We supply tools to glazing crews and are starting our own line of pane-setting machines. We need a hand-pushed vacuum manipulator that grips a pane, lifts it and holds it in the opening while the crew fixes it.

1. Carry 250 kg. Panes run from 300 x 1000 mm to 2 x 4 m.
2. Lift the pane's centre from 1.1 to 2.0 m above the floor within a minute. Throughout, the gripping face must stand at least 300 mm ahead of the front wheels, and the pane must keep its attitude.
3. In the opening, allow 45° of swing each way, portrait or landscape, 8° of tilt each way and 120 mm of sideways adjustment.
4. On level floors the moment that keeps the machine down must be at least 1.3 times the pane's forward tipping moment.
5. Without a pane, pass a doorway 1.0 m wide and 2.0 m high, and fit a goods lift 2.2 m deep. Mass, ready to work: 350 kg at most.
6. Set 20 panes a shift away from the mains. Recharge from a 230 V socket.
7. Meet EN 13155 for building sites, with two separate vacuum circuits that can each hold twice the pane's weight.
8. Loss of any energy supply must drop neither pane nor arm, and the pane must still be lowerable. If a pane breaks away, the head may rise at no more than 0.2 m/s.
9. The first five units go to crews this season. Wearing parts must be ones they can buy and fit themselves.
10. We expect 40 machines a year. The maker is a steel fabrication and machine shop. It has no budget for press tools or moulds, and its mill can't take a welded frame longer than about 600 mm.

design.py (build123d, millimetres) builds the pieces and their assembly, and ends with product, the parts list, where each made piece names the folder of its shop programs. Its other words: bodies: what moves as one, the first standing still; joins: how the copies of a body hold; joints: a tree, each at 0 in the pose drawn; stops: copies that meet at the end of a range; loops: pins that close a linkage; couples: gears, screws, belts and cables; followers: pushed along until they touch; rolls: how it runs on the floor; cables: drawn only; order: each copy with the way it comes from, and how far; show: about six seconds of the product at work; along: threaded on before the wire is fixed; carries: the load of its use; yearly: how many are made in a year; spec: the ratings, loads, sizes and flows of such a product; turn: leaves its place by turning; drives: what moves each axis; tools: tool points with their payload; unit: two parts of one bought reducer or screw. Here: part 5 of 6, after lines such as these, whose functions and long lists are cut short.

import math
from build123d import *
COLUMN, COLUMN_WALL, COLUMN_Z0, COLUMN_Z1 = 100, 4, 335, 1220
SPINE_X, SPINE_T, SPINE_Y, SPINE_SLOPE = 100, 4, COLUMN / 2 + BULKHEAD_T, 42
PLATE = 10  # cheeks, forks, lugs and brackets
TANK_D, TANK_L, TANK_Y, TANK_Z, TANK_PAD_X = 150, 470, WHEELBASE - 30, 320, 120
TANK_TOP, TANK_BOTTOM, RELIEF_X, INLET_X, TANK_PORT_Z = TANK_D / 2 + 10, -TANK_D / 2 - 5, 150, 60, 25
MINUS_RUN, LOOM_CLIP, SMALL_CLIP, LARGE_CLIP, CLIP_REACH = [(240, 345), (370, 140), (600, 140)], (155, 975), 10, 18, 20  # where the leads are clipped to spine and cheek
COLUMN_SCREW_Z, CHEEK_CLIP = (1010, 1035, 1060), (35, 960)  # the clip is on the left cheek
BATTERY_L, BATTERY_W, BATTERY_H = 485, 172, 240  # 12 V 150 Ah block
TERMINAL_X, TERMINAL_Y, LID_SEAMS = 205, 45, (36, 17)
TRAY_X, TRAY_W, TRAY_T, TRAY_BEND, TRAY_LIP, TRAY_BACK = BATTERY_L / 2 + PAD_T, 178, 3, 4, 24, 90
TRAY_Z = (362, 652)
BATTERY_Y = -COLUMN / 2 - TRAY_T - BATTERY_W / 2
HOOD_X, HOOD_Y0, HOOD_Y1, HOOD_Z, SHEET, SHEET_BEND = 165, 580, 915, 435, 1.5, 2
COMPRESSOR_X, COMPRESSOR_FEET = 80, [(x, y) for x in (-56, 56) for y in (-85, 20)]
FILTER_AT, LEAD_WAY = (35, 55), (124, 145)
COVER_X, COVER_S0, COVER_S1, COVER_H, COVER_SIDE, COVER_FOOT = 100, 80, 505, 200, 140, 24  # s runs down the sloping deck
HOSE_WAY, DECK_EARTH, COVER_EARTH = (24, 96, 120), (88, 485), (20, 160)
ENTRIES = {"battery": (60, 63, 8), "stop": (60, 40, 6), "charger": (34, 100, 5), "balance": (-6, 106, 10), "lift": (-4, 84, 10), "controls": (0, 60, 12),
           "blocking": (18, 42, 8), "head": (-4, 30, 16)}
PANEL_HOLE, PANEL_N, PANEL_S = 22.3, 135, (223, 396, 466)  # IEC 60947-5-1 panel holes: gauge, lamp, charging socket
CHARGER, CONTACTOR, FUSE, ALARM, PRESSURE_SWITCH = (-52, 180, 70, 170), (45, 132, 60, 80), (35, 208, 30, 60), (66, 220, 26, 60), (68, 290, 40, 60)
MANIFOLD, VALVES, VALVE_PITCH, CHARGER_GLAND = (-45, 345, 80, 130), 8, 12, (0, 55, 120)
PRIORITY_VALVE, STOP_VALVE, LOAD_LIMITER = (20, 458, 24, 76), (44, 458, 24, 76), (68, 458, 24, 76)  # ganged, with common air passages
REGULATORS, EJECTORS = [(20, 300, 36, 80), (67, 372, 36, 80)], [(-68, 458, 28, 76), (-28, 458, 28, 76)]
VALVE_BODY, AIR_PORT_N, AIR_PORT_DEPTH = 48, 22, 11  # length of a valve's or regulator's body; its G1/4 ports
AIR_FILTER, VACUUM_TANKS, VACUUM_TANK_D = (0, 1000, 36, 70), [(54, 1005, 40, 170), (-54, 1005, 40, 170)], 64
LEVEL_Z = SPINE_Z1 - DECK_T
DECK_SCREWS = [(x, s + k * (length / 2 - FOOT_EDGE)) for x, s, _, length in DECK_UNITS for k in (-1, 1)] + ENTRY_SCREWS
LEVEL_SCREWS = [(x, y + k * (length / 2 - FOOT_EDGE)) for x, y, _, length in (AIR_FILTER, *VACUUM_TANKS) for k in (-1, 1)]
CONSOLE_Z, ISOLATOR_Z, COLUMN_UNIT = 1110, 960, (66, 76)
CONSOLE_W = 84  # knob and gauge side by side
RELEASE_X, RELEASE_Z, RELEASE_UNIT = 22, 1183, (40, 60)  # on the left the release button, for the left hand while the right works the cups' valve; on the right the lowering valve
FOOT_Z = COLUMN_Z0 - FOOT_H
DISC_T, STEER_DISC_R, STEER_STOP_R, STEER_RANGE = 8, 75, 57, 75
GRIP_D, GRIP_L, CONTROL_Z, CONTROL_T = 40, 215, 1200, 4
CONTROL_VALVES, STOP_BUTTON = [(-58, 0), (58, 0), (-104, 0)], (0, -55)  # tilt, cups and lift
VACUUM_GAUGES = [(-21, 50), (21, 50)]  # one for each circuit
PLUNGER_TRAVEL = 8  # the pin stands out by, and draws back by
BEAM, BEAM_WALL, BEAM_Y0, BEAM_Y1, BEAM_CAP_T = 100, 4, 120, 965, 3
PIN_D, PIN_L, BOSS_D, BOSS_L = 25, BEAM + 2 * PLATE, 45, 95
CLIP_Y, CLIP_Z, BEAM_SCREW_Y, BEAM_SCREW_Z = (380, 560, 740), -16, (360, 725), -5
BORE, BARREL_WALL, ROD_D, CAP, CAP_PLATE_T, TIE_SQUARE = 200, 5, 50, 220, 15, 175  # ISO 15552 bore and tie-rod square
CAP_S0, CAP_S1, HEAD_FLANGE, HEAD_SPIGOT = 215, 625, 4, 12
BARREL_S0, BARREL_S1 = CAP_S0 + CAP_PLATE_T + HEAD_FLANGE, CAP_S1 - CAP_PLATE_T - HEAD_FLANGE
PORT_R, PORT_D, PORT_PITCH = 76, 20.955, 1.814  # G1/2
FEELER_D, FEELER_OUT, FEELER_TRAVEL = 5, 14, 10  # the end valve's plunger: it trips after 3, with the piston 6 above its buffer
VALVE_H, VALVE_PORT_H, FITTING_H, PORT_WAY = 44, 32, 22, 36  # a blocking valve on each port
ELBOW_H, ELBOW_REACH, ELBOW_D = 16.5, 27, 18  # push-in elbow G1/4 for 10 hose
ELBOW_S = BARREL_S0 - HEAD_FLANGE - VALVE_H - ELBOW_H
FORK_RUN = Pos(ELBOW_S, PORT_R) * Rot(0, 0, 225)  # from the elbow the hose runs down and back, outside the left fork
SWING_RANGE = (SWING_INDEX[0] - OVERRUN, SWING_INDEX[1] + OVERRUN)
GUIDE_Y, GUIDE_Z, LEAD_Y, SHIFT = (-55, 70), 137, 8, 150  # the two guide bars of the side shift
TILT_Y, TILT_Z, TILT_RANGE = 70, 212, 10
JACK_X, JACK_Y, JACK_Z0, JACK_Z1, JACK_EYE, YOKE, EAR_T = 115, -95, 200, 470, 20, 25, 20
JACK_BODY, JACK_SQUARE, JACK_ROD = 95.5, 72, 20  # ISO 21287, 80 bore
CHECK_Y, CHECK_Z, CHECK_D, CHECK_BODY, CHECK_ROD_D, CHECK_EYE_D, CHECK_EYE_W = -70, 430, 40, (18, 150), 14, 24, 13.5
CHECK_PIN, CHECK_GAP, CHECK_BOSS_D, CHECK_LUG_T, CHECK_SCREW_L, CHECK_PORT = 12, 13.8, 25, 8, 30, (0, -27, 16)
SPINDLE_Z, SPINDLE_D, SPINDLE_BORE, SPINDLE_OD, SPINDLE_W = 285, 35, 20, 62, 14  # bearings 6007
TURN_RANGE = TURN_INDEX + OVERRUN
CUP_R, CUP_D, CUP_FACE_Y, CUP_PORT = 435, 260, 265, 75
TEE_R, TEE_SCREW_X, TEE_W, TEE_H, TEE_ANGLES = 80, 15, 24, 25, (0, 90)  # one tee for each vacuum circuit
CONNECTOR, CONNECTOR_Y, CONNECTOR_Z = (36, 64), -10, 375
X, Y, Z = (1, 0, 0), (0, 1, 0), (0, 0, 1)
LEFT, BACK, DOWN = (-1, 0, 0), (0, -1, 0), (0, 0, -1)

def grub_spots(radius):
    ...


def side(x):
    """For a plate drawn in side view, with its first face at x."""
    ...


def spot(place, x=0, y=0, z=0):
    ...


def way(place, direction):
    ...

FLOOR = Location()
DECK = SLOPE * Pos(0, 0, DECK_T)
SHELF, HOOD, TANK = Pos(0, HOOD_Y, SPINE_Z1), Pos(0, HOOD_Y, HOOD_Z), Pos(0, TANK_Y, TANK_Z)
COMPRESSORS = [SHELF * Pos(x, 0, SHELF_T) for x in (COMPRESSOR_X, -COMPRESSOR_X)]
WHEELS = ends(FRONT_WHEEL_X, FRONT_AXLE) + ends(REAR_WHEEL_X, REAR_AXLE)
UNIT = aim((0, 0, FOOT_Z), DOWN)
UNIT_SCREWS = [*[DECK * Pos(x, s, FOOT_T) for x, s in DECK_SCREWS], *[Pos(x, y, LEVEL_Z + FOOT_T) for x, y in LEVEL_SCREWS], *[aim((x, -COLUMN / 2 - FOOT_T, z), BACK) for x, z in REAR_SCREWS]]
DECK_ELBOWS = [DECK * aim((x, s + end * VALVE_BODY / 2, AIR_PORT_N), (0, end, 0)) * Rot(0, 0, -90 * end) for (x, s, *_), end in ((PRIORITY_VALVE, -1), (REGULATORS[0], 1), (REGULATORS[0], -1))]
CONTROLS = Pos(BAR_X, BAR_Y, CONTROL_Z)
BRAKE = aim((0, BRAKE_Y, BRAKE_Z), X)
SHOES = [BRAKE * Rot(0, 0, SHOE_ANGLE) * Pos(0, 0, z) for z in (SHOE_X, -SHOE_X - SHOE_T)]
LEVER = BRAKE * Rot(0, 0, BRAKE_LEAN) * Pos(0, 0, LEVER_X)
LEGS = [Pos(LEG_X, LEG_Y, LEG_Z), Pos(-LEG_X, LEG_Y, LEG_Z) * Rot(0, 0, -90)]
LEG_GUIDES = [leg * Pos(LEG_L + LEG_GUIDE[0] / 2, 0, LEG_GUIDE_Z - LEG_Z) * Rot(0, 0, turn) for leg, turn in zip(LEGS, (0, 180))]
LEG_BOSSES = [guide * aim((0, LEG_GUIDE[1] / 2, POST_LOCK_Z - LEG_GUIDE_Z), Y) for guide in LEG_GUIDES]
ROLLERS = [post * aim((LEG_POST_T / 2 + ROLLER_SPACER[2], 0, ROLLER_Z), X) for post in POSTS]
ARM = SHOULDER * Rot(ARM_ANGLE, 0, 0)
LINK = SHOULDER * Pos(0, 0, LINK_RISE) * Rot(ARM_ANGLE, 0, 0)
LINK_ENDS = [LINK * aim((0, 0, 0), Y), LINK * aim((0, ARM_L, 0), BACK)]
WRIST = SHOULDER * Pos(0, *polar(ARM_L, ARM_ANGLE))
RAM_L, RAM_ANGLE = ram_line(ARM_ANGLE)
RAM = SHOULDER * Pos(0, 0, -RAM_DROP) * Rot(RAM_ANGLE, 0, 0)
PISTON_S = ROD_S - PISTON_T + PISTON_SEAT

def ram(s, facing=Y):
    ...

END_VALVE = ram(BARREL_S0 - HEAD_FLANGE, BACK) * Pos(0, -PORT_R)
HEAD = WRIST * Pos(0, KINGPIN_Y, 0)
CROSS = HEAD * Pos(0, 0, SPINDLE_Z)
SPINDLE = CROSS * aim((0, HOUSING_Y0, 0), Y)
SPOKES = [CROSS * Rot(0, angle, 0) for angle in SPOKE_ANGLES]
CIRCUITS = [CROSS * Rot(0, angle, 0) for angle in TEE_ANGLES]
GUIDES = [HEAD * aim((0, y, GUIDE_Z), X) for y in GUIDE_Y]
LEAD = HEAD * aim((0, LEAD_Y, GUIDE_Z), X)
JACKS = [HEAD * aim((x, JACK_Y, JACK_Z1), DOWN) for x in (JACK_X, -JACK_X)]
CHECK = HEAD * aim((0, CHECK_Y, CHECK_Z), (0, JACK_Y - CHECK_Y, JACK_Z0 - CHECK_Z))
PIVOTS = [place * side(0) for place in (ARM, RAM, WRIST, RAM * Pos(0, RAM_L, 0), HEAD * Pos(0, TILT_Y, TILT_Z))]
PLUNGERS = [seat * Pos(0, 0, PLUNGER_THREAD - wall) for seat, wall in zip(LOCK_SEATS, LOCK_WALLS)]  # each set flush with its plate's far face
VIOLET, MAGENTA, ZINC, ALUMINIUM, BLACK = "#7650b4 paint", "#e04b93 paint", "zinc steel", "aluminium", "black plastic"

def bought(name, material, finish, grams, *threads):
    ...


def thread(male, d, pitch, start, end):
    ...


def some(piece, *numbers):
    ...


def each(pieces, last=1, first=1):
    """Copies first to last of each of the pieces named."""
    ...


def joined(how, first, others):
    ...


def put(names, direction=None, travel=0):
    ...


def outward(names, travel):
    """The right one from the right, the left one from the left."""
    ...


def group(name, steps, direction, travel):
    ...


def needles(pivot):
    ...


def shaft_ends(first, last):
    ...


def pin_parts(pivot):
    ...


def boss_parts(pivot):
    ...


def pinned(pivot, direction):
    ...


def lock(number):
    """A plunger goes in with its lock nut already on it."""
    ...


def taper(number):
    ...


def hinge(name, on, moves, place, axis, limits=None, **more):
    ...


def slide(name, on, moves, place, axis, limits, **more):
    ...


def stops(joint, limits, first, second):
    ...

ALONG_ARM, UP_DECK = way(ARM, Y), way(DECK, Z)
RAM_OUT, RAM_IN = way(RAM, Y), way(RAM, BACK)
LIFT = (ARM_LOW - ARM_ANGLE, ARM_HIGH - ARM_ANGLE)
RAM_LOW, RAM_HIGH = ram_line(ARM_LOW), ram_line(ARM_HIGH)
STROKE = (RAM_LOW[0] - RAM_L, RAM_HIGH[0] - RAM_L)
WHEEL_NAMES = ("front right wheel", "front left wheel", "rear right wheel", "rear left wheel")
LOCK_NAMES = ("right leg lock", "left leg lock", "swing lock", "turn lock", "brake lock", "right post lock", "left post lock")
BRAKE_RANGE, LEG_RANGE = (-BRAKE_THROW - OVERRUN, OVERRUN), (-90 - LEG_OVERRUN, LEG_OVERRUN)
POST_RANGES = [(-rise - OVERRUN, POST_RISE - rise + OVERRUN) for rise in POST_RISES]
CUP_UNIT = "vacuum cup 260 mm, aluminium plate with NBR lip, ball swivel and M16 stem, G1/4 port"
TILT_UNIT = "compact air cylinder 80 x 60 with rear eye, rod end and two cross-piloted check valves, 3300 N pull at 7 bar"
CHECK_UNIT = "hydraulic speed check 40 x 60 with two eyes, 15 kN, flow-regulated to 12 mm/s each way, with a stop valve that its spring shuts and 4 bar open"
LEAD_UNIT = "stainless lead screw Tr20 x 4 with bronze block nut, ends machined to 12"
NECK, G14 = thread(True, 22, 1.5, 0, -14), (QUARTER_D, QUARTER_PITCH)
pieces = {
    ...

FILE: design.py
    "Guide grip": bought("closed handle grip 22 x 115", "rubber", "black rubber", 45),
    "Stem plug": bought("tube end knob for 35 x 5 tube", "PA6", "chrome", 25),
    "Brake knob": bought("mushroom knob 40, M6 stud", "PA6", BLACK, 40, thread(True, 6, 1, 0, -12)),
    "Bridge handle": bought("bridge handle 112, for M6 screws", "PA6-GF30", BLACK, 65),
    "Hose clip": bought("lined P-clip 18 mm, hole 4.5", "steel", ZINC, 12),
    "Lead clip": bought("lined P-clip 10 mm, hole 4.5", "steel", ZINC, 8),
    "Band clamp": bought("worm-drive hose clip 25 to 40, band 12", "stainless steel", "stainless steel", 22),
    "Lead screw": bought(LEAD_UNIT, "stainless steel 304", "stainless steel", 560),
    "Lead nut": bought(LEAD_UNIT, "bronze", "bronze", 620),
    "Handwheel": bought("lobed hand knob 70, bore 12, cross hole 4", "aluminium", "#c8b48c paint", 170),
    "Tilt cylinder": bought(TILT_UNIT, "aluminium", ALUMINIUM, 1950),
    "Tilt rod": bought(TILT_UNIT, "stainless steel", "stainless steel", 680),
    "Speed check": bought(CHECK_UNIT, "steel", "black paint", 850),
    "Speed check rod": bought(CHECK_UNIT, "steel", "chrome", 250),
    "Cup plate": bought(CUP_UNIT, "aluminium", ALUMINIUM, 1700, thread(True, 16, 2, -25, -52), thread(False, *G14, (CUP_PORT, 0, 24), (CUP_PORT, 0, 36))),
    "Cup lip": bought(CUP_UNIT, "rubber NBR", "#a9a6ac rubber", 350),
    **{name: bought("mini angle ball valve G1/4 with push-in 6", "brass", "nickel", 60, thread(True, *G14, 0, -10)) for name in ("Cup valve", "Drain valve")},
    "Loom connector": bought("keyed multi-way air connector, five lines in, eight push-in ports, with shuttle valve", "aluminium", ALUMINIUM, 130),
    "Vacuum tee": bought("vacuum manifold tee with a non-return valve and an air-piloted vent to atmosphere for each of its two cups; three push-in ports 6 and two of 4", "PA6", BLACK, 60),
}

bodies = {
    "frame": ["Column-1"],
    "steering": [*each("Steering post, Steering shaft, Rear axle, Steering disc, Stem hub, Stem plug, Handlebar, Control plate, Stop button, Steering bearing ring"), "Axle screw-3",
                 *each("Wheel spacer, Bearing screw, Stem plate, Stem sleeve, Handlebar grip, Vacuum gauge", 2), *each("End washer, End screw", 14, 13),
                 *each("Stem bolt, Stem nut", 4), *each("Hand valve", 3), *each("Panel nut", 10, 5)],
    **{name: each("Wheel centre, Tyre", n, n) for n, name in enumerate(WHEEL_NAMES, 1)},
    "brake": [*each("Brake shaft, Brake lever, Brake knob"), *each("Brake shoe, Brake spacer", 2), *each("Cross pin", 3), *each("Plunger body, Plunger nut", 5, 5)],

    **{f"{hand} leg": each("Leg, Leg sleeve, Leg quadrant, Leg guide, Leg boss", n, n) + each("Plunger body, Plunger nut", n + 5, n + 5) for n, hand in enumerate(("right", "left"), 1)},
    **{f"{hand} post": [*each("Leg post, Roller spacer, Roller screw", n, n), f"Cross pin-{n + 3}"] for n, hand in enumerate(("right", "left"), 1)},
    "right roller": ["Roller-1"],
    "left roller": ["Roller-2"],
    **{name: [f"Plunger pin-{n}"] for n, name in enumerate(LOCK_NAMES, 1)},
    "beam": [*each("Beam, Lifting eye"), *each("Beam cap, Beam fork, Beam nose, Guide handle, Guide grip, Beam screw", 2), *each("Hose clip, Clip screw, Small beam screw", 3),
             "Bridge handle-5", *each("Handle screw", 10, 9), *pin_parts(1), *pin_parts(3), *pin_parts(4)],
    "link": ["Link tube-1", *each("Band clamp, Link insert, Jam nut, Rod end", 2)],
    "cylinder": [*each("Fork base, Rear cap, Rear head, Barrel, Front head, Front cap, Rod bush, Rod seal, Hose fitting, Breather, End valve, Damper rod, Damper seal, Damper nut"),
                 "Hose clip-5", "Clip screw-8",
                 *each("Cylinder fork, Head seal, End buffer, Blocking valve", 2), *each("Fork screw, Tie rod", 4), *each("Tie nut", 8), *pin_parts(2)],
    "piston": [*each("Piston, Piston seal, Guide band, Bonded seal, Damper, Piston nut, Piston rod, Rod plug, Rod eye"), *boss_parts(4)],
    "end valve": ["End valve plunger-1"],
    "wrist": [*each("Wrist deck, Wrist floor, Wrist web, Kingpin boss"), *each("Wrist plate", 2), *boss_parts(3), *each("Rod end ball, Link bolt, Link nut", 2, 2),
              *each("Link boss", 4, 3), *each("Taper bearing outer ring, Shaft seal", 2), *each("Plunger body, Plunger nut", 3, 3), "Stop screw-4"],
    "swing block": [*each("Kingpin, Kingpin shim, Kingpin cap, Kingpin screw, Swing disc, Swing base, Lead nut"), *each("Slide cheek, Lead nut screw", 2), *each("Disc screw", 4),
                    *each("Taper bearing inner ring", 2), *each("Guide bush", 4), *each("Wiper", 8)],
    "carriage": [*each("Carriage table, Table rib, Check screw, Check screw nut"), *each("Carriage end, Guide bar, Journal bush, Tilt lug, Cylinder ear, Check lug", 2),
                 *each("Table screw", 4), *each("Eye screw", 4, 3),
                 *each("End washer, End screw", 18, 15), *pin_parts(5)],
    "shift screw": each("Lead screw, Handwheel, Handwheel pin, Handwheel shim") + each("Thrust bearing", 2),
    "mast": [*each("Tilt yoke, Spindle housing, Lock lug, Loom connector, Check bolt, Check bolt nut"), *each("Mast plate, Check boss, Eye screw, Connector screw, Spindle bearing outer ring", 2),
             *boss_parts(5), *each("Plunger body, Plunger nut", 4, 4), "Stop screw-5"],
    "speed check": ["Speed check-1"],
    "speed check rod": ["Speed check rod-1"],
    **{f"{hand} tilt {part}": [f"Tilt {part}-{n}"] for n, hand in enumerate(("right", "left"), 1) for part in ("cylinder", "rod")},
    "cross": [*each("Spindle, Spindle spacer, Spindle nut, Turn disc, Hub plate, Hub front"), *each("Spindle bearing inner ring, Vacuum tee", 2), *each("Flange screw", 6),
              *each("Tee screw, Cup arm, Cup holder, Handle strap, Bridge handle, Cup plate, Cup lip, Cup valve, Cup nut", 4),
              *each("Arm sleeve, Arm bolt, Arm nut, Holder screw, Strap screw, Handle screw", 8)],
}

# Welds are MAG fillets, those round bosses on the plates' inner faces; kingpin and steering post have grooves too.
# Shoulder, wrist, rod eye, swing block and mast fit on the mill and are bored after welding; the chassis is only drilled and reamed, in jigs. Then comes the powder coat.
joins = [
    *joined("weld", "Column-1", [*each("Column foot, Column cap, Bulkhead"), *each("Column cheek, Battery tray", 2)]),
    *joined("weld", "Bulkhead-1", each("Top deck, Bottom deck")), ["Top deck-1", "Cross member-1", "weld"], ["Spine side-1", "Brake sector-1", "weld"],
    ["Spine side-2", "Spine lug-1", "weld"],
    *[join for n in (1, 2) for join in (
        *joined("weld", f"Spine side-{n}", [*each("Bulkhead, Top deck, Bottom deck, Spine rib, Cross member, Compressor shelf"), *some("Hinge lug", n, n + 2)]),
        *joined("weld", f"Axle plate-{n}", each("Cross member, Tank guard")), [f"Spine side-{n}", f"Spine plug-{n}", "snap"],
        *joined("weld", f"Rack upright-{n}", [*each("Battery tray", 2), *some("Rack brace", n, n + 2)]),
        *joined("weld", f"Battery tray-{n}", some("Rack brace", 2 * n - 1, 2 * n)),
        *joined("weld", f"Leg stop-{n}", some("Hinge lug", n, n + 2)),
        *joined("weld", f"Leg-{n}", each("Leg sleeve, Leg quadrant, Leg guide", n, n)), [f"Leg guide-{n}", f"Leg boss-{n}", "weld"],
        [f"Leg post-{n}", f"Cross pin-{n + 3}", "press"], *joined("glue", f"Rack upright-{n}", some("Battery pad", n, n + 2)),
        *joined("weld", f"Stem plate-{n}", [*each("Stem hub, Handlebar"), *each("Stem sleeve", 2)]),
        *joined("weld", f"Shoulder plate-{n}", ["Shoulder back-1", f"Link boss-{n}", *each("Shoulder sleeve, Pivot boss", 2)]),
        *joined("weld", "Beam-1", each("Beam cap, Beam fork, Beam nose", n, n)),
        [f"Beam nose-{n}", f"Guide handle-{n}", "weld"], ["Link tube-1", f"Link insert-{n}", "weld"], ["Fork base-1", f"Cylinder fork-{n}", "weld"],
        *joined("weld", f"Wrist plate-{n}", [*each("Wrist deck, Wrist floor, Wrist web"), "Pivot boss-3", f"Link boss-{n + 2}"]),
        ["Swing base-1", f"Slide cheek-{n}", "weld"], *joined("weld", "Carriage table-1", each("Tilt lug, Cylinder ear, Check lug", n, n)),
        *joined("weld", "Table rib-1", each("Cylinder ear, Check lug", n, n)), *joined("weld", f"Mast plate-{n}", [*each("Tilt yoke, Spindle housing, Tilt boss"), f"Check boss-{n}"]),
        ["Handlebar-1", f"Handlebar grip-{n}", "glue"], [f"Guide handle-{n}", f"Guide grip-{n}", "glue"],
        *joined("press", f"Cross pin-{n}", ["Brake shaft-1", f"Brake shoe-{n}"]), [f"Carriage end-{n}", f"Journal bush-{n}", "press"],
        *joined("press", f"Slide cheek-{n}", some("Guide bush", n, n + 2) + some("Wiper", n, n + 2, 7 - n, 9 - n)),
        ["Spindle housing-1", f"Spindle bearing outer ring-{n}", "press"], ["Spindle-1", f"Spindle bearing inner ring-{n}", "press"],
        *joined("press", "Kingpin boss-1", each("Taper bearing outer ring, Shaft seal", n, n)), ["Kingpin-1", f"Taper bearing inner ring-{n}", "press"],
    )],
    *joined("weld", "Steering post-1", ["Steering shaft-1", *each("Wheel spacer", 2)]), ["Stem hub-1", "Steering disc-1", "weld"], ["Handlebar-1", "Control plate-1", "weld"],
    ["Beam-1", "Lifting eye-1", "weld"], ["Rod eye-1", "Pivot boss-4", "weld"], *joined("weld", "Kingpin boss-1", each("Wrist deck, Wrist floor")),
    ["Swing base-1", "Kingpin-1", "weld"], ["Carriage table-1", "Table rib-1", "weld"], ["Mast plate-1", "Lock lug-1", "weld"], ["Spindle-1", "Turn disc-1", "weld"],
    *[join for n in (1, 2, 3, 4) for join in joined("weld", f"Cup arm-{n}", some("Arm sleeve", 2 * n - 1, 2 * n))],
    *[join for boss, *bearings in map(boss_parts, range(1, 6)) for join in joined("press", boss, bearings)],
    ["Column cap-1", "Steering bush-1", "press"], ["Steering shaft-1", "Stem plug-1", "glue"], *joined("press", "Front head-1", each("Rod bush, Rod seal")),
    *joined("clamp", "Link tube-1", each("Band clamp", 2)), ["Rear head-1", "End buffer-1", "glue"], ["Front head-1", "End buffer-2", "glue"],
    *joined("press", "Cross pin-3", each("Brake shaft, Brake lever")), *joined("press", "Handwheel pin-1", each("Lead screw, Handwheel")),
]

joints = [
    hinge("steer", "frame", "steering", Pos(0, 0, FOOT_Z), Z, (-STEER_RANGE, STEER_RANGE), holds_by="hand"),
    *[hinge(name, on, name, place, LEFT) for name, on, place in zip(WHEEL_NAMES, ("frame", "frame", "steering", "steering"), WHEELS)],
    hinge("parking brake", "frame", "brake", BRAKE, X, BRAKE_RANGE, after={"brake lock": PLUNGER_TRAVEL}, holds_by=["Plunger pin-5", "Brake sector-1"]),
    *[slide(name, on, name, place, way(place, Z), (0, PLUNGER_TRAVEL)) for name, on, place in zip(LOCK_NAMES, ("frame", "frame", "wrist", "mast", "brake", "right leg", "left leg"), PLUNGERS)],
    *[hinge(f"{hand} stabiliser", "frame", f"{hand} leg", LEGS[n], Z, LEG_RANGE, after={LOCK_NAMES[n]: PLUNGER_TRAVEL}, holds_by=[f"Plunger pin-{n + 1}", f"Leg quadrant-{n + 1}"])
        for n, hand in enumerate(("right", "left"))],
    *[slide(f"{hand} post", f"{hand} leg", f"{hand} post", LEG_GUIDES[n], Z, POST_RANGES[n], after={LOCK_NAMES[n + 5]: PLUNGER_TRAVEL}, holds_by=[f"Plunger pin-{n + 6}", f"Leg post-{n + 1}"])
        for n, hand in enumerate(("right", "left"))],
    *[hinge(f"{hand} roller", f"{hand} post", f"{hand} roller", ROLLERS[n], way(ROLLERS[n], Z)) for n, hand in enumerate(("right", "left"))],
    hinge("lift", "frame", "beam", ARM, X, LIFT, holds_by=["Barrel-1", "Piston-1"]),  # not by friction: it stands on the air that the blocking valves shut in
    hinge("wrist level", "beam", "wrist", WRIST, LEFT, LIFT),
    hinge("link pivot", "frame", "link", LINK, X, LIFT),
    hinge("cylinder pivot", "frame", "cylinder", RAM, X, (RAM_LOW[1] - RAM_ANGLE, RAM_HIGH[1] - RAM_ANGLE)),
    slide("piston stroke", "cylinder", "piston", ram(PISTON_S), RAM_OUT, STROKE),
    slide("end valve", "cylinder", "end valve", END_VALVE, RAM_IN, (0, FEELER_TRAVEL)),
    hinge("swing", "wrist", "swing block", HEAD, Z, SWING_RANGE, after={"swing lock": PLUNGER_TRAVEL}, holds_by=["Plunger pin-3", "Swing disc-1"]),
    slide("side shift", "swing block", "carriage", GUIDES[1], X, (-SHIFT / 2, SHIFT / 2), holds_by=["Lead nut-1", "Lead screw-1"]),
    hinge("shift screw", "carriage", "shift screw", LEAD, X),
    hinge("tilt", "carriage", "mast", PIVOTS[4], X, (-TILT_RANGE, TILT_RANGE)),
    *[joint for hand, place in zip(("right", "left"), JACKS) for joint in (
        hinge(f"{hand} tilt pivot", "mast", f"{hand} tilt cylinder", place, X, (-5, 5)),
        slide(f"{hand} tilt stroke", f"{hand} tilt cylinder", f"{hand} tilt rod", place * Pos(0, 0, 141), DOWN, (-30, 30)))],
    hinge("check pivot", "mast", "speed check", CHECK, X, (-5, 5)),
    slide("check stroke", "speed check", "speed check rod", CHECK * Pos(0, 0, CHECK_BODY[1]), way(CHECK, Z), (-30, 30)),
    hinge("turn", "mast", "cross", SPINDLE, Y, (-TURN_RANGE, TURN_RANGE), after={"turn lock": PLUNGER_TRAVEL}, holds_by=["Plunger pin-4", "Turn disc-1"]),
]

LAST_LEVEL_SCREW = len(DECK_SCREWS) + len(LEVEL_SCREWS)

order = [
    # Chassis weldment
    put("Column-1"), put("Column foot-1", DOWN, 60), put("Column cap-1", Z, 60), *outward(each("Column cheek", 2), 60), put("Bulkhead-1", Y, 60),
    put("Spine side-1", X, 60), put("Bottom deck-1", LEFT, 250), put("Top deck-1", LEFT, 250), put("Spine rib-1", LEFT, 250), put("Spine side-2", LEFT, 60),
    put("Spine lug-1", LEFT, 30), put("Brake sector-1", Z, 60), put("Cross member-1", Y, 80),
    *outward(each("Axle plate", 2), 60), put("Tank guard-1", Y, 60), put("Compressor shelf-1", Z, 300),
    put(each("Battery tray", 2), BACK, 60), *outward(each("Rack upright", 2), 60), *outward(each("Rack brace", 4), 60),
    put(each("Hinge lug", 2), DOWN, 80), put(each("Hinge lug", 4, 3), Z, 80), put(each("Leg stop", 2), Z, 100),
    # Steering, brake, wheels and stabilisers
    *outward(each("Spine plug", 2), 20), put(each("Column screw", 3), BACK, 20), put("Front axle-1", X, 700), put(each("Axle screw", 2), DOWN, 30),
    put(each("Steering bearing housing, Steering bearing ring"), DOWN, 60), put(each("Bearing bolt", 2), DOWN, 40), put("Steering bush-1", Z, 30), put("Stop screw-1", Z, 30),
    *group("steering column", [put("Steering post-1"), put("Steering shaft-1", Z, 40), *outward(each("Wheel spacer", 2), 30), put("Rear axle-1", X, 200),
                                put("Axle screw-3", DOWN, 30)], DOWN, 1100),
    *[put(f"Bearing screw-{n}", way(UNIT * place, Z), 20) for n, place in enumerate(grub_spots(0), 1)],
    *group("handlebar", [put("Stem hub-1"), put("Steering disc-1", DOWN, 30), put("Stem plate-1", X, 30), put(each("Stem sleeve", 2), LEFT, 30), put("Stem plate-2", LEFT, 30),
                         put("Handlebar-1", BACK, 40), put("Control plate-1", DOWN, 260),
                         put(each("Handlebar grip", 2), DOWN, 230), put(each("Hand valve", 3), DOWN, 40), put("Stop button-1", Z, 60), put(each("Panel nut", 7, 5), Z, 40),
                         put(each("Vacuum gauge", 2), Z, 30), put(each("Panel nut", 10, 8), DOWN, 60)], Z, 140),
    put(each("Stem bolt", 4), X, 100), put(each("Stem nut", 4), LEFT, 30), put("Stem plug-1", Z, 30),
    put("Brake lever-1", Z, 120), put("Brake shaft-1", X, 620), *outward(each("Brake spacer", 2), 60), *outward(each("Brake shoe", 2), 40),
    put(each("Cross pin", 2), way(SHOES[0], Y), 50), put("Cross pin-3", way(LEVER, X), 50), put("Brake knob-1", way(LEVER, Y), 30), put(some("Stop screw", 2, 3), X, 30), *lock(5),
    *outward(each("Thrust washer", 12, 11), 80),
    *[put(each("Wheel centre, Tyre", n, n), X if n % 2 else LEFT, 90) for n in (1, 2, 3, 4)], *shaft_ends(11, 14),
    *[step for n, (hand, moves) in enumerate((("right", [(0, -70, 0), (0, -50, 0)]), ("left", [(0, -110, 0), (-120, 0, 0)])), 1) for step in (
        {"group": f"{hand} stabiliser", "steps": [put(f"Leg-{n}"), put(f"Leg sleeve-{n}", Z, 60), put(f"Leg quadrant-{n}", Z, 30),
            put(f"Leg guide-{n}", way(LEGS[n - 1], X), 30), put(f"Leg boss-{n}", way(LEG_BOSSES[n - 1], Z), 30), put(f"Leg post-{n}", DOWN, 200),
            *[put(name, way(LEGS[n - 1], X), 70) for name in (f"Cross pin-{n + 3}", *each("Roller spacer, Roller, Roller screw", n, n))]]},
        {"put": [f"@{hand} stabiliser"], "path": moves},
        put(f"Leg screw-{n}", Z, 100), put(f"Leg nut-{n}", DOWN, 30), *lock(n), *lock(n + 5))],
    # Air and electrics
    put(["Air filter-1", *each("Vacuum tank", 2)], Z, 100), put(each("Unit screw", LAST_LEVEL_SCREW, len(DECK_SCREWS) + 1), Z, 170),
    *group("receiver", [put("Air receiver-1"), put("Relief valve-1", Z, 30), put("Drain valve-1", DOWN, 30)], Z, 200), put(each("Receiver screw", 2), Y, 30),
    put([*each("Charger, Contactor, Control fuse, Alarm unit, Pressure switch, Valve manifold, Stop valve, Lift regulator, Empty regulator, Cable entry"), *each("Vacuum ejector", 2)], UP_DECK, 140),
    put(each("Priority valve, Load limiter, Cable gland"), UP_DECK, 140),
    put(each("Unit screw", len(DECK_SCREWS)), UP_DECK, 140), put("Earth terminal-1", UP_DECK, 80), put("Earth screw-1", UP_DECK, 80),
    *[{"put": [f"Hose fitting-{n}"], "path": [[10 * v for v in way(place, Z)], [120 * v for v in UP_DECK]]} for n, place in enumerate(DECK_ELBOWS, 2)],
    *group("valve cover", [put("Valve cover-1"), put(each("Pressure gauge, Alarm lamp, Charging socket"), X, 40),
        {"put": each("Panel nut", 3), "path": [(-40, 0, 0), [-200 * v for v in UP_DECK]]},
        put("Earth bolt-1", way(DECK, Y), 20), put("Earth terminal-2", way(DECK, BACK), 15), put("Earth nut-1", way(DECK, BACK), 15)], UP_DECK, 220),
    put(each("Cover screw", 4), UP_DECK, 30), put("Grommet-1", Z, 60), put(each("Compressor", 2), Z, 220), put(each("Compressor screw", 8), Z, 130),
    *group("hood", [put("Hood-1"), put("Intake filter-1", Z, 30), put("Panel nut-4", DOWN, 30)], Z, 230), *outward(each("Hood screw", 4), 20),
    put(each("Battery pad", 4), BACK, 60),
    *group("lower battery", [put("Battery-1"), put(each("Pole cap", 2), Z, 30)], BACK, 200), *group("upper battery", [put("Battery-2"), put(["Pole cap-3", "Main fuse-1"], Z, 30)], BACK, 200),
    put(each("Tray lip", 2), BACK, 30), put(each("Lip screw", 4), BACK, 30), {"put": each("Lip nut", 4), "path": [(0, 10, 0), (0, 0, -18), (0, -80, 0)]},
    put(each("Battery clamp", 2), BACK, 50), put(each("Clamp rod", 4), BACK, 210), put(each("Clamp nut", 4), BACK, 30), put(each("Clamp nut", 8, 5), Y, 30),
    put(each("Balance regulator, Isolator, Release button, Lowering valve"), BACK, 60), put(each("Unit screw", len(UNIT_SCREWS), LAST_LEVEL_SCREW + 1), BACK, 70),
    put(["Hose clip-4", *each("Lead clip", 2)], X, 30), put(each("Clip screw", 6, 4), X, 30), put("Lead clip-3", LEFT, 30), put("Clip screw-7", LEFT, 30),
    # Arm
    *group("shoulder", [put("Shoulder plate-1"), put("Shoulder back-1", LEFT, 30), put("Shoulder plate-2", LEFT, 30), put(each("Pivot boss, Shoulder sleeve", 2), X, 110),
        put(each("Link boss", 2), Z, 60), *needles(1), *needles(2)], Y, 150),
    put(each("Shoulder bolt", 2), X, 150), put(each("Shoulder nut", 2), LEFT, 30),
    *group("beam", [put("Beam-1"), put("Beam cap-1", way(ARM, BACK), 30), put("Beam cap-2", ALONG_ARM, 30), *outward(each("Beam fork, Beam nose", 2), 30), put("Lifting eye-1", X, 30),
                    *outward(each("Guide handle", 2), 30), put(each("Guide grip", 2), way(ARM, DOWN), 120), put(each("Hose clip", 3), X, 30), put(each("Clip screw", 3), X, 30),
                    put("Bridge handle-5", LEFT, 30), put(each("Handle screw", 10, 9), LEFT, 60), put(each("Beam screw", 2) + each("Small beam screw", 3), LEFT, 20)], ALONG_ARM, 150),
    *pinned(1, Z),
    *group("wrist", [put("Wrist plate-1"), put(each("Wrist floor, Wrist web"), LEFT, 30), put("Wrist plate-2", LEFT, 30), put("Pivot boss-3", X, 110), put("Wrist deck-1", Z, 130),
                     put("Kingpin boss-1", Z, 120), put(each("Link boss", 4, 3), Z, 60),
                     *needles(3), put(taper(1), Z, 40), put(taper(2), DOWN, 40), put("Shaft seal-1", Z, 20), put("Shaft seal-2", DOWN, 20), put("Stop screw-4", Z, 20),
                     *lock(3)], ALONG_ARM, 150),
    *pinned(3, Z),
    *group("link", [put("Link tube-1"), *[put(f"Link insert-{n}", way(end, DOWN), 40) for n, end in enumerate(LINK_ENDS, 1)], *[step for n, end in enumerate(LINK_ENDS, 1) for step in (
        put(f"Band clamp-{n}", way(end, DOWN), 400), put(f"Jam nut-{n}", way(end, DOWN), 20), put(each("Rod end, Rod end ball", n, n), way(end, DOWN), 50))]], Z, 100),
    put(each("Link bolt", 2), X, 130), put(each("Link nut", 2), LEFT, 30),
    # Lift cylinder
    *group("lift cylinder", [
        put("Rear cap-1"),
        *group("cylinder fork", [put("Fork base-1"), put(each("Cylinder fork", 2), RAM_IN, 30)], RAM_IN, 30), put(each("Fork screw", 4), RAM_IN, 30),
        put("Rear head-1", RAM_OUT, 30), put(each("Head seal, End buffer, Damper seal"), RAM_OUT, 30), put("Barrel-1", RAM_OUT, 40),
        *group("piston", [put("Piston-1"), put("Piston seal-1", RAM_IN, 30), {"put": ["Guide band-1"], "in_place": "opened"}, put("Bonded seal-1", RAM_OUT, 30),
            put(each("Damper, Damper rod"), RAM_OUT, 400), put("Piston nut-1", RAM_IN, 320), put("Piston rod-1", RAM_OUT, 540)], RAM_OUT, 420),
        put("Damper nut-1", RAM_IN, 40),
        *group("front head", [put("Front head-1"), put(each("Head seal, End buffer", 2, 2), RAM_IN, 30), put("Rod bush-1", RAM_OUT, 50), put("Rod seal-1", RAM_OUT, 20)], RAM_OUT, 460),
        put("Front cap-1", RAM_OUT, 460), put(each("Tie rod", 4), RAM_OUT, 460), put(each("Tie nut", 4), RAM_IN, 30), put(each("Tie nut", 8, 5), RAM_OUT, 30),
        put("Blocking valve-1", RAM_IN, 40), put("Hose fitting-1", RAM_IN, 20), put("Blocking valve-2", RAM_OUT, 40), put("Breather-1", RAM_OUT, 20),
        put(each("End valve, End valve plunger"), RAM_IN, 40), put("Hose clip-5", LEFT, 30), put("Clip screw-8", LEFT, 30), put("Rod plug-1", RAM_OUT, 50),
        *group("rod eye", [put("Rod eye-1"), put("Pivot boss-4", X, 80), *needles(4)], RAM_OUT, 30)], way(RAM, DOWN), 150),
    *pinned(2, DOWN), *pinned(4, way(ARM, DOWN)),
    # Head
    *group("swing block", [put("Swing base-1"), put("Kingpin-1", DOWN, 30), put(each("Slide cheek", 2), Z, 30), put("Swing disc-1", DOWN, 120), put(each("Disc screw", 4), Z, 70),
                           *outward(each("Guide bush", 4), 30), *outward(each("Wiper", 8), 20), put(each("Lead nut, Lead screw"), Z, 70), put(each("Lead nut screw", 2), Z, 70),
                           put("Thrust bearing-1", X, 70)], Z, 130),
    put("Kingpin shim-1", DOWN, 30), put("Kingpin cap-1", DOWN, 30), put("Kingpin screw-1", DOWN, 50), put(each("Guide bar", 2), X, 220),
    *[step for n, (hand, out, inward) in enumerate((("right", X, LEFT), ("left", LEFT, X)), 1)
        for step in group(f"{hand} carriage end", [put(f"Carriage end-{n}"), put(f"Journal bush-{n}", inward, 30)], out, 60)],
    *shaft_ends(15, 18), *[put(name, X, 40) for name in ("Thrust bearing-2", "Handwheel shim-1", "Handwheel-1")], put("Handwheel pin-1", Z, 50),
    *group("table", [put("Carriage table-1"), put(each("Tilt lug, Cylinder ear", 2), Z, 30), put("Table rib-1", Z, 50), put(each("Check lug", 2), Z, 50)], Z, 40),
    put(each("Table screw", 4), Z, 40),
    *group("mast", [put("Mast plate-1"), put("Spindle housing-1", LEFT, 30), put("Mast plate-2", LEFT, 30), put(["Tilt boss-1", "Tilt yoke-1"], X, 170), put("Lock lug-1", X, 30),
                    put(each("Check boss", 2), Y, 80), *needles(5),
                    put(each("Spindle bearing outer ring, Spindle bearing inner ring"), BACK, 40), put("Spindle spacer-1", Y, 120),
                    put(each("Spindle bearing outer ring, Spindle bearing inner ring", 2, 2), Y, 40), put("Stop screw-5", Y, 20), *lock(4),
                    put("Loom connector-1", X, 30), put(each("Connector screw", 2), X, 50)], Z, 100),
    *pinned(5, Y), put(each("Speed check, Speed check rod"), BACK, 120),
    put("Check bolt-1", X, 120), put("Check screw-1", X, 50), put(each("Check bolt nut, Check screw nut"), LEFT, 30),
    put(each("Tilt cylinder, Tilt rod"), X, 100), put(each("Tilt cylinder, Tilt rod", 2, 2), LEFT, 100), *outward(each("Eye screw", 4), 50),
    *group("spindle", [put("Spindle-1"), put("Turn disc-1", Y, 30)], Y, 160), put("Spindle nut-1", BACK, 30),
    *group("cross", [put("Hub plate-1"), put(each("Vacuum tee", 2), Y, 30), put(each("Tee screw", 4), Y, 40),
                     *[step for n in (1, 2, 3, 4) for step in group(f"cup arm {n}", [put(f"Cup arm-{n}"), put(some("Arm sleeve", 2 * n - 1, 2 * n), Y, 50)], Y, 50)],
                     put("Hub front-1", Y, 30), put(each("Arm bolt", 8), BACK, 80), put(each("Arm nut", 8), Y, 30),
                     *[step for n, spoke in enumerate(SPOKES, 1) for step in (
                         put(f"Cup holder-{n}", way(spoke, Z), 120), put(each("Holder screw", 2 * n, 2 * n - 1), BACK, 40), put(f"Handle strap-{n}", way(spoke, Z), 30),
                         put(each("Strap screw", 2 * n, 2 * n - 1), way(spoke, Z), 30),
                         put(f"Bridge handle-{n}", way(spoke, Z), 30), put(each("Handle screw", 2 * n, 2 * n - 1), way(spoke, Z), 60),
                         put(each("Cup plate, Cup lip", n, n), Y, 70), put(f"Cup nut-{n}", BACK, 30), put(f"Cup valve-{n}", BACK, 60))]], Y, 40),
    put(each("Flange screw", 6), Y, 70),
]


def on(body, place, *corners):
    return [(body, Vector(spot(place, *corner))) for corner in corners]


def deck(*corners):
    return on("frame", DECK, *corners)


def frame(*corners):
    return on("frame", FLOOR, *corners)


def lead(diameter, *runs):
    """A hose or cable from the first corner to the last. It touches the middle of each leg between, and hangs free from one body to the next."""
    corners = [corner for run in runs for corner in run]
    if len(corners) == 2:
        corners.insert(1, (corners[0][0], (corners[0][1] + corners[1][1]) / 2))
    legs = list(zip(corners, corners[1:]))
    marks = [(body, a if n == 0 else b if n == len(legs) - 1 else (a + b) / 2, b - a) for n, ((body, a), (other, b)) in enumerate(legs) if body == other]
    return {"d": diameter, "finish": "black rubber", "through": [[body, [round(v, 1) for v in point], [round(v, 3) for v in heading.normalized()]] for body, point, heading in marks]}


POLE_Y, LOWER_POLE, UPPER_POLE = BATTERY_Y + TERMINAL_Y, *[z + TRAY_T + BATTERY_H + 9 for z in TRAY_Z]
POLE_X, MINUS_X = TERMINAL_X - 15, SPINE_X + SMALL_CLIP / 2 + 2
LOOM_X, LOOM_Z, PORT_Y = BEAM / 2 + 11, CLIP_Z - CLIP_REACH, JACK_Y + JACK_BODY / 2 + 14
REAR_PORT_S, FRONT_PORT_S = BARREL_S0 - HEAD_FLANGE, BARREL_S1 + HEAD_FLANGE
PORT_Z = (JACK_Z1 - 33, JACK_Z1 - 132)
PILOT_S, FORK_HOSE_X, CHEEK_HOSE_X = REAR_PORT_S - VALVE_PORT_H, -PIN_L / 2 - LARGE_CLIP / 2 - 2, -COLUMN / 2 - PLATE - SMALL_CLIP / 2 - 2


def fork_run(across_clip):
    """Up the outside of the cylinder's left fork, through its clip."""
    return on("cylinder", RAM * side(FORK_HOSE_X) * FORK_RUN, *[(along, across_clip) for along in (170, 110, 90)])


def entry(name):
    """Straight through the cable entry frame, from inside the cover."""
    x, n, _ = ENTRIES[name]
    return deck(*[(x, COVER_S0 + s, n) for s in (24, 0, -40)])


def fitting(row, x, height):
    """Down into a fitting on top of the manifold."""
    s = MANIFOLD[1] + (row - (VALVES + 1) / 2) * VALVE_PITCH
    return deck((MANIFOLD[0] + x, s, height), (MANIFOLD[0] + x, s, 82))


def elbow(number, height):
    """Down into one of the elbows on the deck."""
    return on("frame", DECK_ELBOWS[number], (height - AIR_PORT_N, 0, ELBOW_H), (ELBOW_REACH, 0, ELBOW_H))


def to_handlebar(x):
    """The loop over the column top that lets the handlebar steer."""
    return [*frame((x, 55, 800), (x, 45, 1120), (x, 110, 1260), (x, 110, 1385), (x, -10, 1385)), *on("steering", FLOOR, (x + 45, -20, 1385))]


# Rails
#   24 V, 2 x 12 V 150 Ah in series, 31 A running and 60 A at start: 50 A fuse on the plus pole, isolator 100 A, contactor's live stud; 10 mm2 leads.
#   24 V for the controls: from that stud through a 5 A fuse to the terminal block.
#   9 V, the alarm unit's back-up cell, 0.05 A: its sounder only.
#   230 V 2 A, only while charging: inlet to the potted charger by a moulded three-core lead; earth leads to chassis and cover.
#   The charger feeds the isolator's battery side with 15 A, so it charges with the machine switched off, and helps a flat battery finish a job.
#   Live air, 7 to 8 bar from two compressors of 40 l/min through receiver and filter; relief at 9 bar. It feeds the ejectors, the hand valves, the pilot regulators and the end valve.
#   Drive air: from the stop valve to the tilt valve, through the low-air lock and the lift selector to the blocking valves' pilots, and through the priority valve to the lift regulator.
#   The priority valve shuts below 6 bar, so no lift takes the air that vacuum and tilt need.
#   Vacuum, two circuits, each with its ejector, tank and gauge, and two cups that lie opposite. The ejectors stop at -85 kPa and start at -82; alarm and interlock trip at -78.
#   Every cup has a non-return valve of its own in the tee on the cross: a lost ejector, tank or loom leaves all four holding, and a cup or its hose that fails leaves three.
#   At -78 kPa and a friction of 0.5 a cup holds 1.82 kN in shear: four hold 3.0 times the 2.45 kN pane, and three 2.0 times with the load off their centre.
# Loads, their drivers and cables
#   Compressors, 15 A each: contactor 80 A, 2 x 6 mm2. A 2.5 mm2 lead takes battery minus from the right one on to the terminal block, and another on to the charger.
#   Contactor coil, 0.3 A: in series with the stop button and the pressure switch, 2 x 0.75 mm2.
#   Stop button, 4 x 0.75 mm2: one contact drops the contactor, the other the stop valve (0.13 A), as a loss of power does too.
#   That shuts off and dumps the drive air, both ports of all three cylinders and the speed check shut, and the vacuum stays.
#   Alarm unit, 2 x 0.5 mm2 from the terminal block: it feeds the ejectors' vacuum switches and the lamp (0.02 A), and reads the contacts of low-air lock and grip latch.
#   It warns of a leak, of low air and of a battery under 22.5 V. If the 24 V fail with the latch set, it sounds on its own cell.
#   Lift cylinder: lift regulator, 10 mm hose, and a blocking valve on each port. The lift regulator's pilot comes from the lift selector, through the sealed load limiter (5.2 bar).
#   Lift's hand valve: let go, it vents the blocking valves' pilots and the arm stands, whatever knob and vacuum do. Held at "raise", it opens them and selects the balance
#   regulator (4.7 bar with 250 kg, read on its gauge); at "lower", the empty regulator (1.1 bar; the bare arm needs 1.4). Gripping changes no pressure.
#   Low-air lock: under 5.5 bar, which is above all that the limiter passes, it vents those pilots, so the lift regulator can't relieve the cylinder as its own pilot falls.
#   Lowering valve: it bleeds the rear blocking valve's sense port, on the cylinder's side of the seat, and lets the pane down at 20 mm/s with neither power nor air.
#   Grip latch: the cups' hand valve sets it, and only the release air resets it. While it is set, the grip interlock passes "raise" only with both vacuums; "lower" always passes.
#   Release: the cups' hand valve, the guarded release button and the load sensor lie in series. The sensor opens only under 1.6 bar in the cylinder itself, so the pane must stand.
#   In the last 1.5 degrees of lowering, where the buffer could carry the pane, the end valve gives the sensor live air instead, and it stays shut.
#   The release air stops the ejectors, shifts the two vacuum valves, which shut the tanks off and vent the lines, and opens each cup's vent in the tees.
#   Tilt cylinders: hand valve, pilot loom, tilt valve, five-way loom along the beam, connector on the mast. Each port's check valve is piloted by the other port's hose.
#   Speed check: the connector's shuttle valve opens it while either tilt hose has over 4 bar, and it paces the tilt. Otherwise its oil holds the pane's 3.5 kN within 0.2 degrees.
cables = [
    # Batteries, isolator, fuse, contactor and compressors
    lead(8, frame((-POLE_X, POLE_Y, LOWER_POLE), (-120, POLE_Y, 622), (150, POLE_Y, 630), (150, -10, 630), (150, -10, 720), (153, -8, 860), (140, 0, 955), (85, POLE_Y + 15, 945),
        (140, POLE_Y - 25, 910), (POLE_X, POLE_Y, UPPER_POLE))),
    lead(8, frame((-POLE_X, POLE_Y, UPPER_POLE + 20), (-120, POLE_Y, UPPER_POLE + 22), (-90, -72, ISOLATOR_Z), (-23, -72, ISOLATOR_Z))),
    lead(8, frame((23, -70, ISOLATOR_Z), (75, -70, ISOLATOR_Z), (68, -20, 880), (62, -10, 760), (62, 60, 660)), entry("battery")[::-1], deck((60, 123, 63))),
    lead(4, deck((60, 141, 66), (60, 165, 66), (FUSE[0], 199, 66), (FUSE[0], 199, 32))),
    lead(4, deck((FUSE[0], 217, 32), (FUSE[0], 217, 85), (42, 150, 90), (42, 150, 55))),
    lead(8, frame((TERMINAL_X, POLE_Y + 15, LOWER_POLE), (TERMINAL_X, 10, LOWER_POLE + 8), (130, 70, 490), (MINUS_X, 150, 410), *[(MINUS_X, y, z) for y, z in MINUS_RUN],
        (120, 780, 135)),
         on("frame", SHELF, (*LEAD_WAY, -75), (*LEAD_WAY, 75)), on("frame", COMPRESSORS[0], (70, 145, 140), (75, 60, 150), (45, 0, 140), (34, 0, 98))),
    lead(5, deck((72, 140, 40), (92, 140, 40), (91, 300, 95), (91, 400, 100), (62, 455, 106), (62, 545, 106)), frame((172, 525, 346), (172, 585, 342), (172, 725, 335)), on("frame", COMPRESSORS[0], (44, -15, 83))),
    lead(9, deck((66, 157, 22), (86, 200, 22), (87, 245, 30), (88, 290, 80), (88, 370, 75), (88, 400, 40), (125, 440, 25)), frame((112, 500, 260), (80, 545, 278)),
        on("frame", COMPRESSORS[0], (0, -150, 64))),
    lead(9, deck((23, 157, 14), (16, 180, 14), (-1, 215, 14), (-3, 290, 12), (-2, 410, 12), (-2, 470, 36), (0, 540, 45)), frame((-80, 535, 278)), on("frame", COMPRESSORS[1], (0, -150, 64))),
    # Charger and control circuit
    lead(7, deck((COVER_X - 28, PANEL_S[2], PANEL_N), (20, PANEL_S[2], PANEL_N), (-20, 400, 175), (-52, 235, 185), (-52, 235, 145))),
    lead(3, deck((COVER_X - 28, PANEL_S[2] + 6, PANEL_N - 5), (58, 478, 126), (70, 490, 98), (DECK_EARTH[0], 473, 80), (DECK_EARTH[0], DECK_EARTH[1] - 12, 2))),
    lead(3, deck((COVER_X - 28, PANEL_S[2] + 6, PANEL_N + 5), (COVER_EARTH[0], 473, 148), (COVER_EARTH[0], COVER_S1 - SHEET - 2, COVER_EARTH[1] - 12))),
    lead(5, deck((-40, 145, 120), (-40, 145, 150), (34, 145, 150), (34, 140, 100)), entry("charger"),
        frame((30, 85, 700), (-60, 62, 715), (-62, -10, 780), (-68, -20, 880), (-72, -61, ISOLATOR_Z), (-23, -61, ISOLATOR_Z))),
    lead(5, deck((-40, 115, 120), (-40, 115, 160), (45, 115, 160), (45, 115, 55))),
    lead(5, deck((68, 157, 36), (84, 195, 40), (84, 240, 50), (68, 256, 50), (68, 276, 50))),
    lead(5, deck((48, 157, 45), (48, 200, 45), (46, 260, 60), (46, 330, 78), (46, 400, 78), (46, 434, 78))),
    lead(6, deck((60, 107, 40)), entry("stop")[1:], frame((84, 90, 690)), to_handlebar(92),
        on("steering", CONTROLS, (-30, 120, -40), (-90, 30, -130), (-60, -55, -160), (*STOP_BUTTON, -120), (*STOP_BUTTON, CONTROL_T - 45))),
    lead(4, deck((59, 157, 48), (59, 180, 48), (59, ALARM[1] - 16, 48))),
    lead(4, deck((72, 212, 60), (72, 205, 110), (45, 200, 160), (40, 330, 160), (40, PANEL_S[1] - 5, PANEL_N + 4), (COVER_X - 28, PANEL_S[1] - 5, PANEL_N + 4))),
    lead(4, deck((60, 212, 60), (60, 212, 118), (-20, 240, 160), (-75, 303, 150), (-75, 303, 68))),
    *[lead(4, deck((x, 446, 78), (x, 446, n), (10, PANEL_S[1] + 5, n), (COVER_X - 28, PANEL_S[1] + 5, n))) for (x, *_), n in zip(EJECTORS, (PANEL_N + 2, PANEL_N - 4))],
    # Intake filter, compressors, receiver, filter and valve box
    *[lead(8, on("frame", HOOD, (FILTER_AT[0], FILTER_AT[1] + 5 * k, -14), (FILTER_AT[0] - 15, FILTER_AT[1] + 5 * k, -50 - 6 * k)),
        on("frame", place, (-75 * k, -80, 118), (0, -84, 220), (0, 32, 185))) for k, place in zip((1, -1), COMPRESSORS)],
    lead(10, on("frame", COMPRESSORS[0], (0, 132, 185), (0, 200, 185)), on("frame", TANK, (INLET_X, -130, 130), (INLET_X, 0, 155), (INLET_X, 0, TANK_TOP))),
    lead(10, on("frame", COMPRESSORS[1], (0, 132, 185), (0, 190, 185)), on("frame", TANK, (-COMPRESSOR_X, -145, TANK_PORT_Z), (-COMPRESSOR_X, -TANK_TOP, TANK_PORT_Z))),
    lead(10, frame((0, TANK_Y - TANK_TOP, TANK_Z + TANK_PORT_Z), (0, AIR_FILTER[1] + 18, TANK_Z + TANK_PORT_Z))),
    lead(10, frame(*[(0, y, TANK_Z + TANK_PORT_Z) for y in (AIR_FILTER[1] - 18, 740, 620)]), deck((STOP_VALVE[0], 570, 30), (STOP_VALVE[0], 482, 26))),
    lead(9, deck((STOP_VALVE[0], 471, 54), (STOP_VALVE[0], 471, 120)), fitting(8, 16, 120)),
    lead(6, deck((*PRESSURE_SWITCH[:2], 62), (*PRESSURE_SWITCH[:2], 150)), fitting(2, 16, 150)),
    lead(6, deck((COVER_X - 14, PANEL_S[0], PANEL_N), (20, PANEL_S[0], PANEL_N)), fitting(1, 16, PANEL_N)),
    *[lead(8, deck((x, 470, 62), (x, 470, n)), fitting(row, -16, n)) for (x, *_), row, n in zip(EJECTORS, (7, 8), (150, 118))],
    *[lead(6, frame((x, y - length / 2 + 15, LEVEL_Z + 38), (x, 895, LEVEL_Z + 38), (x / 4, 890, 262), (x / 4, 600, 262)), deck((x / 4, 545, 88), (x / 4, 480, 96), (x / 4 - 10, 410, 106)),
        fitting(5, k * 16, 108)) for (x, y, _, length), k in zip(VACUUM_TANKS, (1, -1))],
    lead(10, elbow(0, 98)[::-1], elbow(1, 98)),
    lead(6, deck((*REGULATORS[0][:2], 88), (*REGULATORS[0][:2], 118)), fitting(3, 16, 118)),
    lead(8, deck((*REGULATORS[1][:2], 88), (*REGULATORS[1][:2], 125)), fitting(4, 16, 125)),
    lead(8, deck((LOAD_LIMITER[0], 441, 40), (LOAD_LIMITER[0], 434, 116), (35, 376, 127)), fitting(7, 16, 127)),
    # Balance regulator, release button, lowering valve, hand valves, vacuum gauges and lift cylinder
    lead(10, deck((-45, 305, 68), (-45, 300, 150), (-6, 200, 135), (-6, 140, 106)), entry("balance"),
        frame((-66, 85, 740), *[(CHEEK_HOSE_X, CHEEK_CLIP[0], CHEEK_CLIP[1] + k * 45) for k in (-3, -1, 1)], (-70, 175, 1110),
              *[(x, y, 1170) for x, y in ((-88, 140), (-88, 60), (-10, 60), (72, 60), (72, -16))], (78, -72, CONSOLE_Z), (CONSOLE_W / 2, -72, CONSOLE_Z))),
    *[lead(d, frame((x, -70, CONSOLE_Z + VALVE_BODY / 2), (x, -70, RELEASE_Z - 16))) for d, x in ((8, -RELEASE_X - 10), (6, RELEASE_X + 10))],
    lead(12, deck((-12, 296.5, 60), (0, 250, 60)), entry("controls"), frame((74, 70, 690)), to_handlebar(74),
        on("steering", CONTROLS, (CONTROL_VALVES[0][0], 120, -25), (CONTROL_VALVES[0][0], 18, -25))),

    lead(8, on("steering", CONTROLS, (*CONTROL_VALVES[0], -46), (*CONTROL_VALVES[0], -85), (-45, 50, -130), (45, 50, -130), (*CONTROL_VALVES[1], -85), (*CONTROL_VALVES[1], -46))),
    lead(8, on("steering", CONTROLS, *[(CONTROL_VALVES[n][0] + x, 0, z) for n, x, z in ((0, -10, -46), (0, -10, -74), (2, -16, -74), (2, -16, -46))])),
    *[lead(4, on("steering", CONTROLS, (x, y, CONTROL_T - 14), (x, y, -38), (2.2 * x, y, -38), (2.2 * x, 18, -38))) for x, y in VACUUM_GAUGES],
    # Hose and pilot loom hang slack under the cylinder's pivot, and climb the outside of its left fork through the clip
    lead(10, elbow(2, 102)[::-1], deck((-4, 170, 84)), entry("lift"), frame((-82, 105, 700), (-80, 50, 780), (-80, 50, 910), (-76, 240, 880)),
        fork_run(0), on("cylinder", RAM, (FORK_HOSE_X, ELBOW_S, PORT_R), (-ELBOW_REACH, ELBOW_S, PORT_R))),
    lead(8, deck((-12, 296.5, 42), (-6, 275, 42), (4, 235, 42), (6, 130, 42)), entry("blocking"), frame((-30, 92, 665), (-94, 85, 700), (-92, 62, 780), (-92, 62, 898), (-80, 245, 866)),
        fork_run(9), on("cylinder", RAM, (FORK_HOSE_X, PILOT_S, PORT_R), (-24, PILOT_S, PORT_R))),
    lead(6, on("cylinder", RAM, (15, PILOT_S, PORT_R), (42, PILOT_S - 6, PORT_R), (42, PILOT_S - 20, 0), (42, PILOT_S - 6, -PORT_R), (11, PILOT_S, -PORT_R))),
    lead(4, on("cylinder", RAM, *[(-20, s, z) for s, z in ((PILOT_S, PORT_R + 6), (PILOT_S, CAP / 2 + 4), (CAP_S0 + 20, CAP / 2 + 4), (CAP_S1 - 20, CAP / 2 + 4),
        (FRONT_PORT_S + VALVE_PORT_H, CAP / 2 + 4), (FRONT_PORT_S + VALVE_PORT_H, PORT_R + 6))])),
    # Five-way loom along the beam, with slack at shoulder and wrist
    lead(16, deck((-20, 295, 20), (-4, 240, 30)), entry("head"), deck((-4, -10, 32)),
         frame((-4, 110, 730), (70, 160, 800), (LOOM_X + PLATE, LOOM_CLIP[0], LOOM_CLIP[1] - 75), (LOOM_X + PLATE, LOOM_CLIP[0], LOOM_CLIP[1] + 75), (72, 152, 1170)),
         on("beam", ARM, (84, 70, 40), (74, 260, LOOM_Z), (LOOM_X, 320, LOOM_Z), *[(LOOM_X, y + 60, LOOM_Z) for y in CLIP_Y[:2]], (LOOM_X, CLIP_Y[2] + 20, LOOM_Z), (72, 800, LOOM_Z),
             (72, 980, LOOM_Z), (90, 1120, -15)),
         on("wrist", HEAD, (90, -170, 10), (160, -90, -50), (290, -50, 10)), on("mast", HEAD, (280, -35, 195), (220, CONNECTOR_Y, CONNECTOR_Z), (BOSS_L / 2 + 40, CONNECTOR_Y, CONNECTOR_Z))),
    # Tilt cylinders and speed check
    lead(4, on("mast", HEAD, (62, CONNECTOR_Y, CONNECTOR_Z + 18), (62, CONNECTOR_Y, 452), (10, -25, 458)), on("speed check", CHECK, (*CHECK_PORT[:2], -12), CHECK_PORT)),
    *[lead(6, on("mast", HEAD, (69, 8, CONNECTOR_Z + 12 * k), (82, 57, CONNECTOR_Z + 10 * k), (JACK_X + 17, 47, z)), on("right tilt cylinder", HEAD, (JACK_X, 10, z), (JACK_X, PORT_Y, z)))
        for k, z in zip((1, -1), PORT_Z)],
    *[lead(6, on("mast", HEAD, (x, 8, CONNECTOR_Z), (x, y, CONNECTOR_Z + 15), (-60, y, CONNECTOR_Z + 30)), on("left tilt cylinder", HEAD, (-JACK_X, 30, z), (-JACK_X, PORT_Y, z)))
        for x, y, z in zip((57, 64), (70, 95), PORT_Z)],
    # Vacuum and release air, through the hollow spindle, where they take up the turn, to the tees and cups
    *[lead(6, on("mast", HEAD, (x, -28, CONNECTOR_Z - 8), (x, y - 6, CONNECTOR_Z - 20), (x - 4, y, SPINDLE_Z + rise)), on("mast", circuit, (0, y, 5), (0, 60, 5)),
        on("cross", circuit, (0, 130, 5), (5, 194, 5), (5, 206, 50), (4, 181, TEE_R - TEE_W / 2)))
      for x, y, rise, circuit in zip((55, 63), (-48, -44), (12, 0), CIRCUITS)],
    lead(4, on("mast", HEAD, (68, CONNECTOR_Y, CONNECTOR_Z - 18), (68, CONNECTOR_Y, 320), (56, -32, 290)), on("mast", CROSS, (-4, -32, -4), (-4, 60, -4)),
        on("cross", CROSS, (-4, 130, -4), (-4, 192, -4), (-48, 194, 30), (-48, 182, TEE_R), (-TEE_SCREW_X - 6, 182, TEE_R))),
    lead(4, on("cross", CROSS, (TEE_SCREW_X + 6, 182, TEE_R), (48, 182, TEE_R), (TEE_R, 182, 48), (TEE_R, 182, TEE_SCREW_X + 6))),
    *[lead(6, on("cross", circuit, *start), on("cross", circuit * Rot(0, angle, 0), (150, 200, 200), (CUP_PORT, 214, 330), (CUP_PORT, 214, CUP_R - 22)))
      for n, circuit in enumerate(CIRCUITS) for angle, start in ((-45, [(0, 180, TEE_R + TEE_W / 2), (0, 182, 150)]),
          (135, [(-12, 185, TEE_R - TEE_W / 2), (-14, 186 + 14 * n, 30), (-14, 186 + 14 * n, -60), (0, 190, -150)]))],
]

product = {
    "name": "Mobile pneumatic glazing manipulator, 250 kg",
    "yearly": 40,
    "pieces": pieces,
    "bodies": bodies,
    "joins": joins,
    "joints": joints,
    "stops": [
        *stops("steer", (-STEER_RANGE, STEER_RANGE), "Steering disc-1", "Stop screw-1"),
        *stops("parking brake", BRAKE_RANGE[1:], "Brake lever-1", "Stop screw-2"), *stops("parking brake", BRAKE_RANGE[:1], "Brake lever-1", "Stop screw-3"),
        *stops("right stabiliser", LEG_RANGE, "Leg-1", "Leg stop-1"), *stops("left stabiliser", LEG_RANGE, "Leg-2", "Leg stop-2"),
        *[stop for n, (hand, (low, high)) in enumerate(zip(("right", "left"), POST_RANGES), 1) for stop in (
            *stops(f"{hand} post", [low], f"Cross pin-{n + 3}", f"Leg guide-{n}"), *stops(f"{hand} post", [high], f"Roller spacer-{n}", f"Leg guide-{n}"))],
        *stops("swing", SWING_RANGE, "Swing disc-1", "Stop screw-4"), *stops("turn", (-TURN_RANGE, TURN_RANGE), "Turn disc-1", "Stop screw-5"),
        *stops("piston stroke", STROKE[:1], "Piston-1", "End buffer-1"), *stops("piston stroke", STROKE[1:], "Piston-1", "End buffer-2"),
        *stops("side shift", [-SHIFT / 2], "Carriage end-1", "Slide cheek-1"), *stops("side shift", [SHIFT / 2], "Carriage end-2", "Slide cheek-2"),
    ],
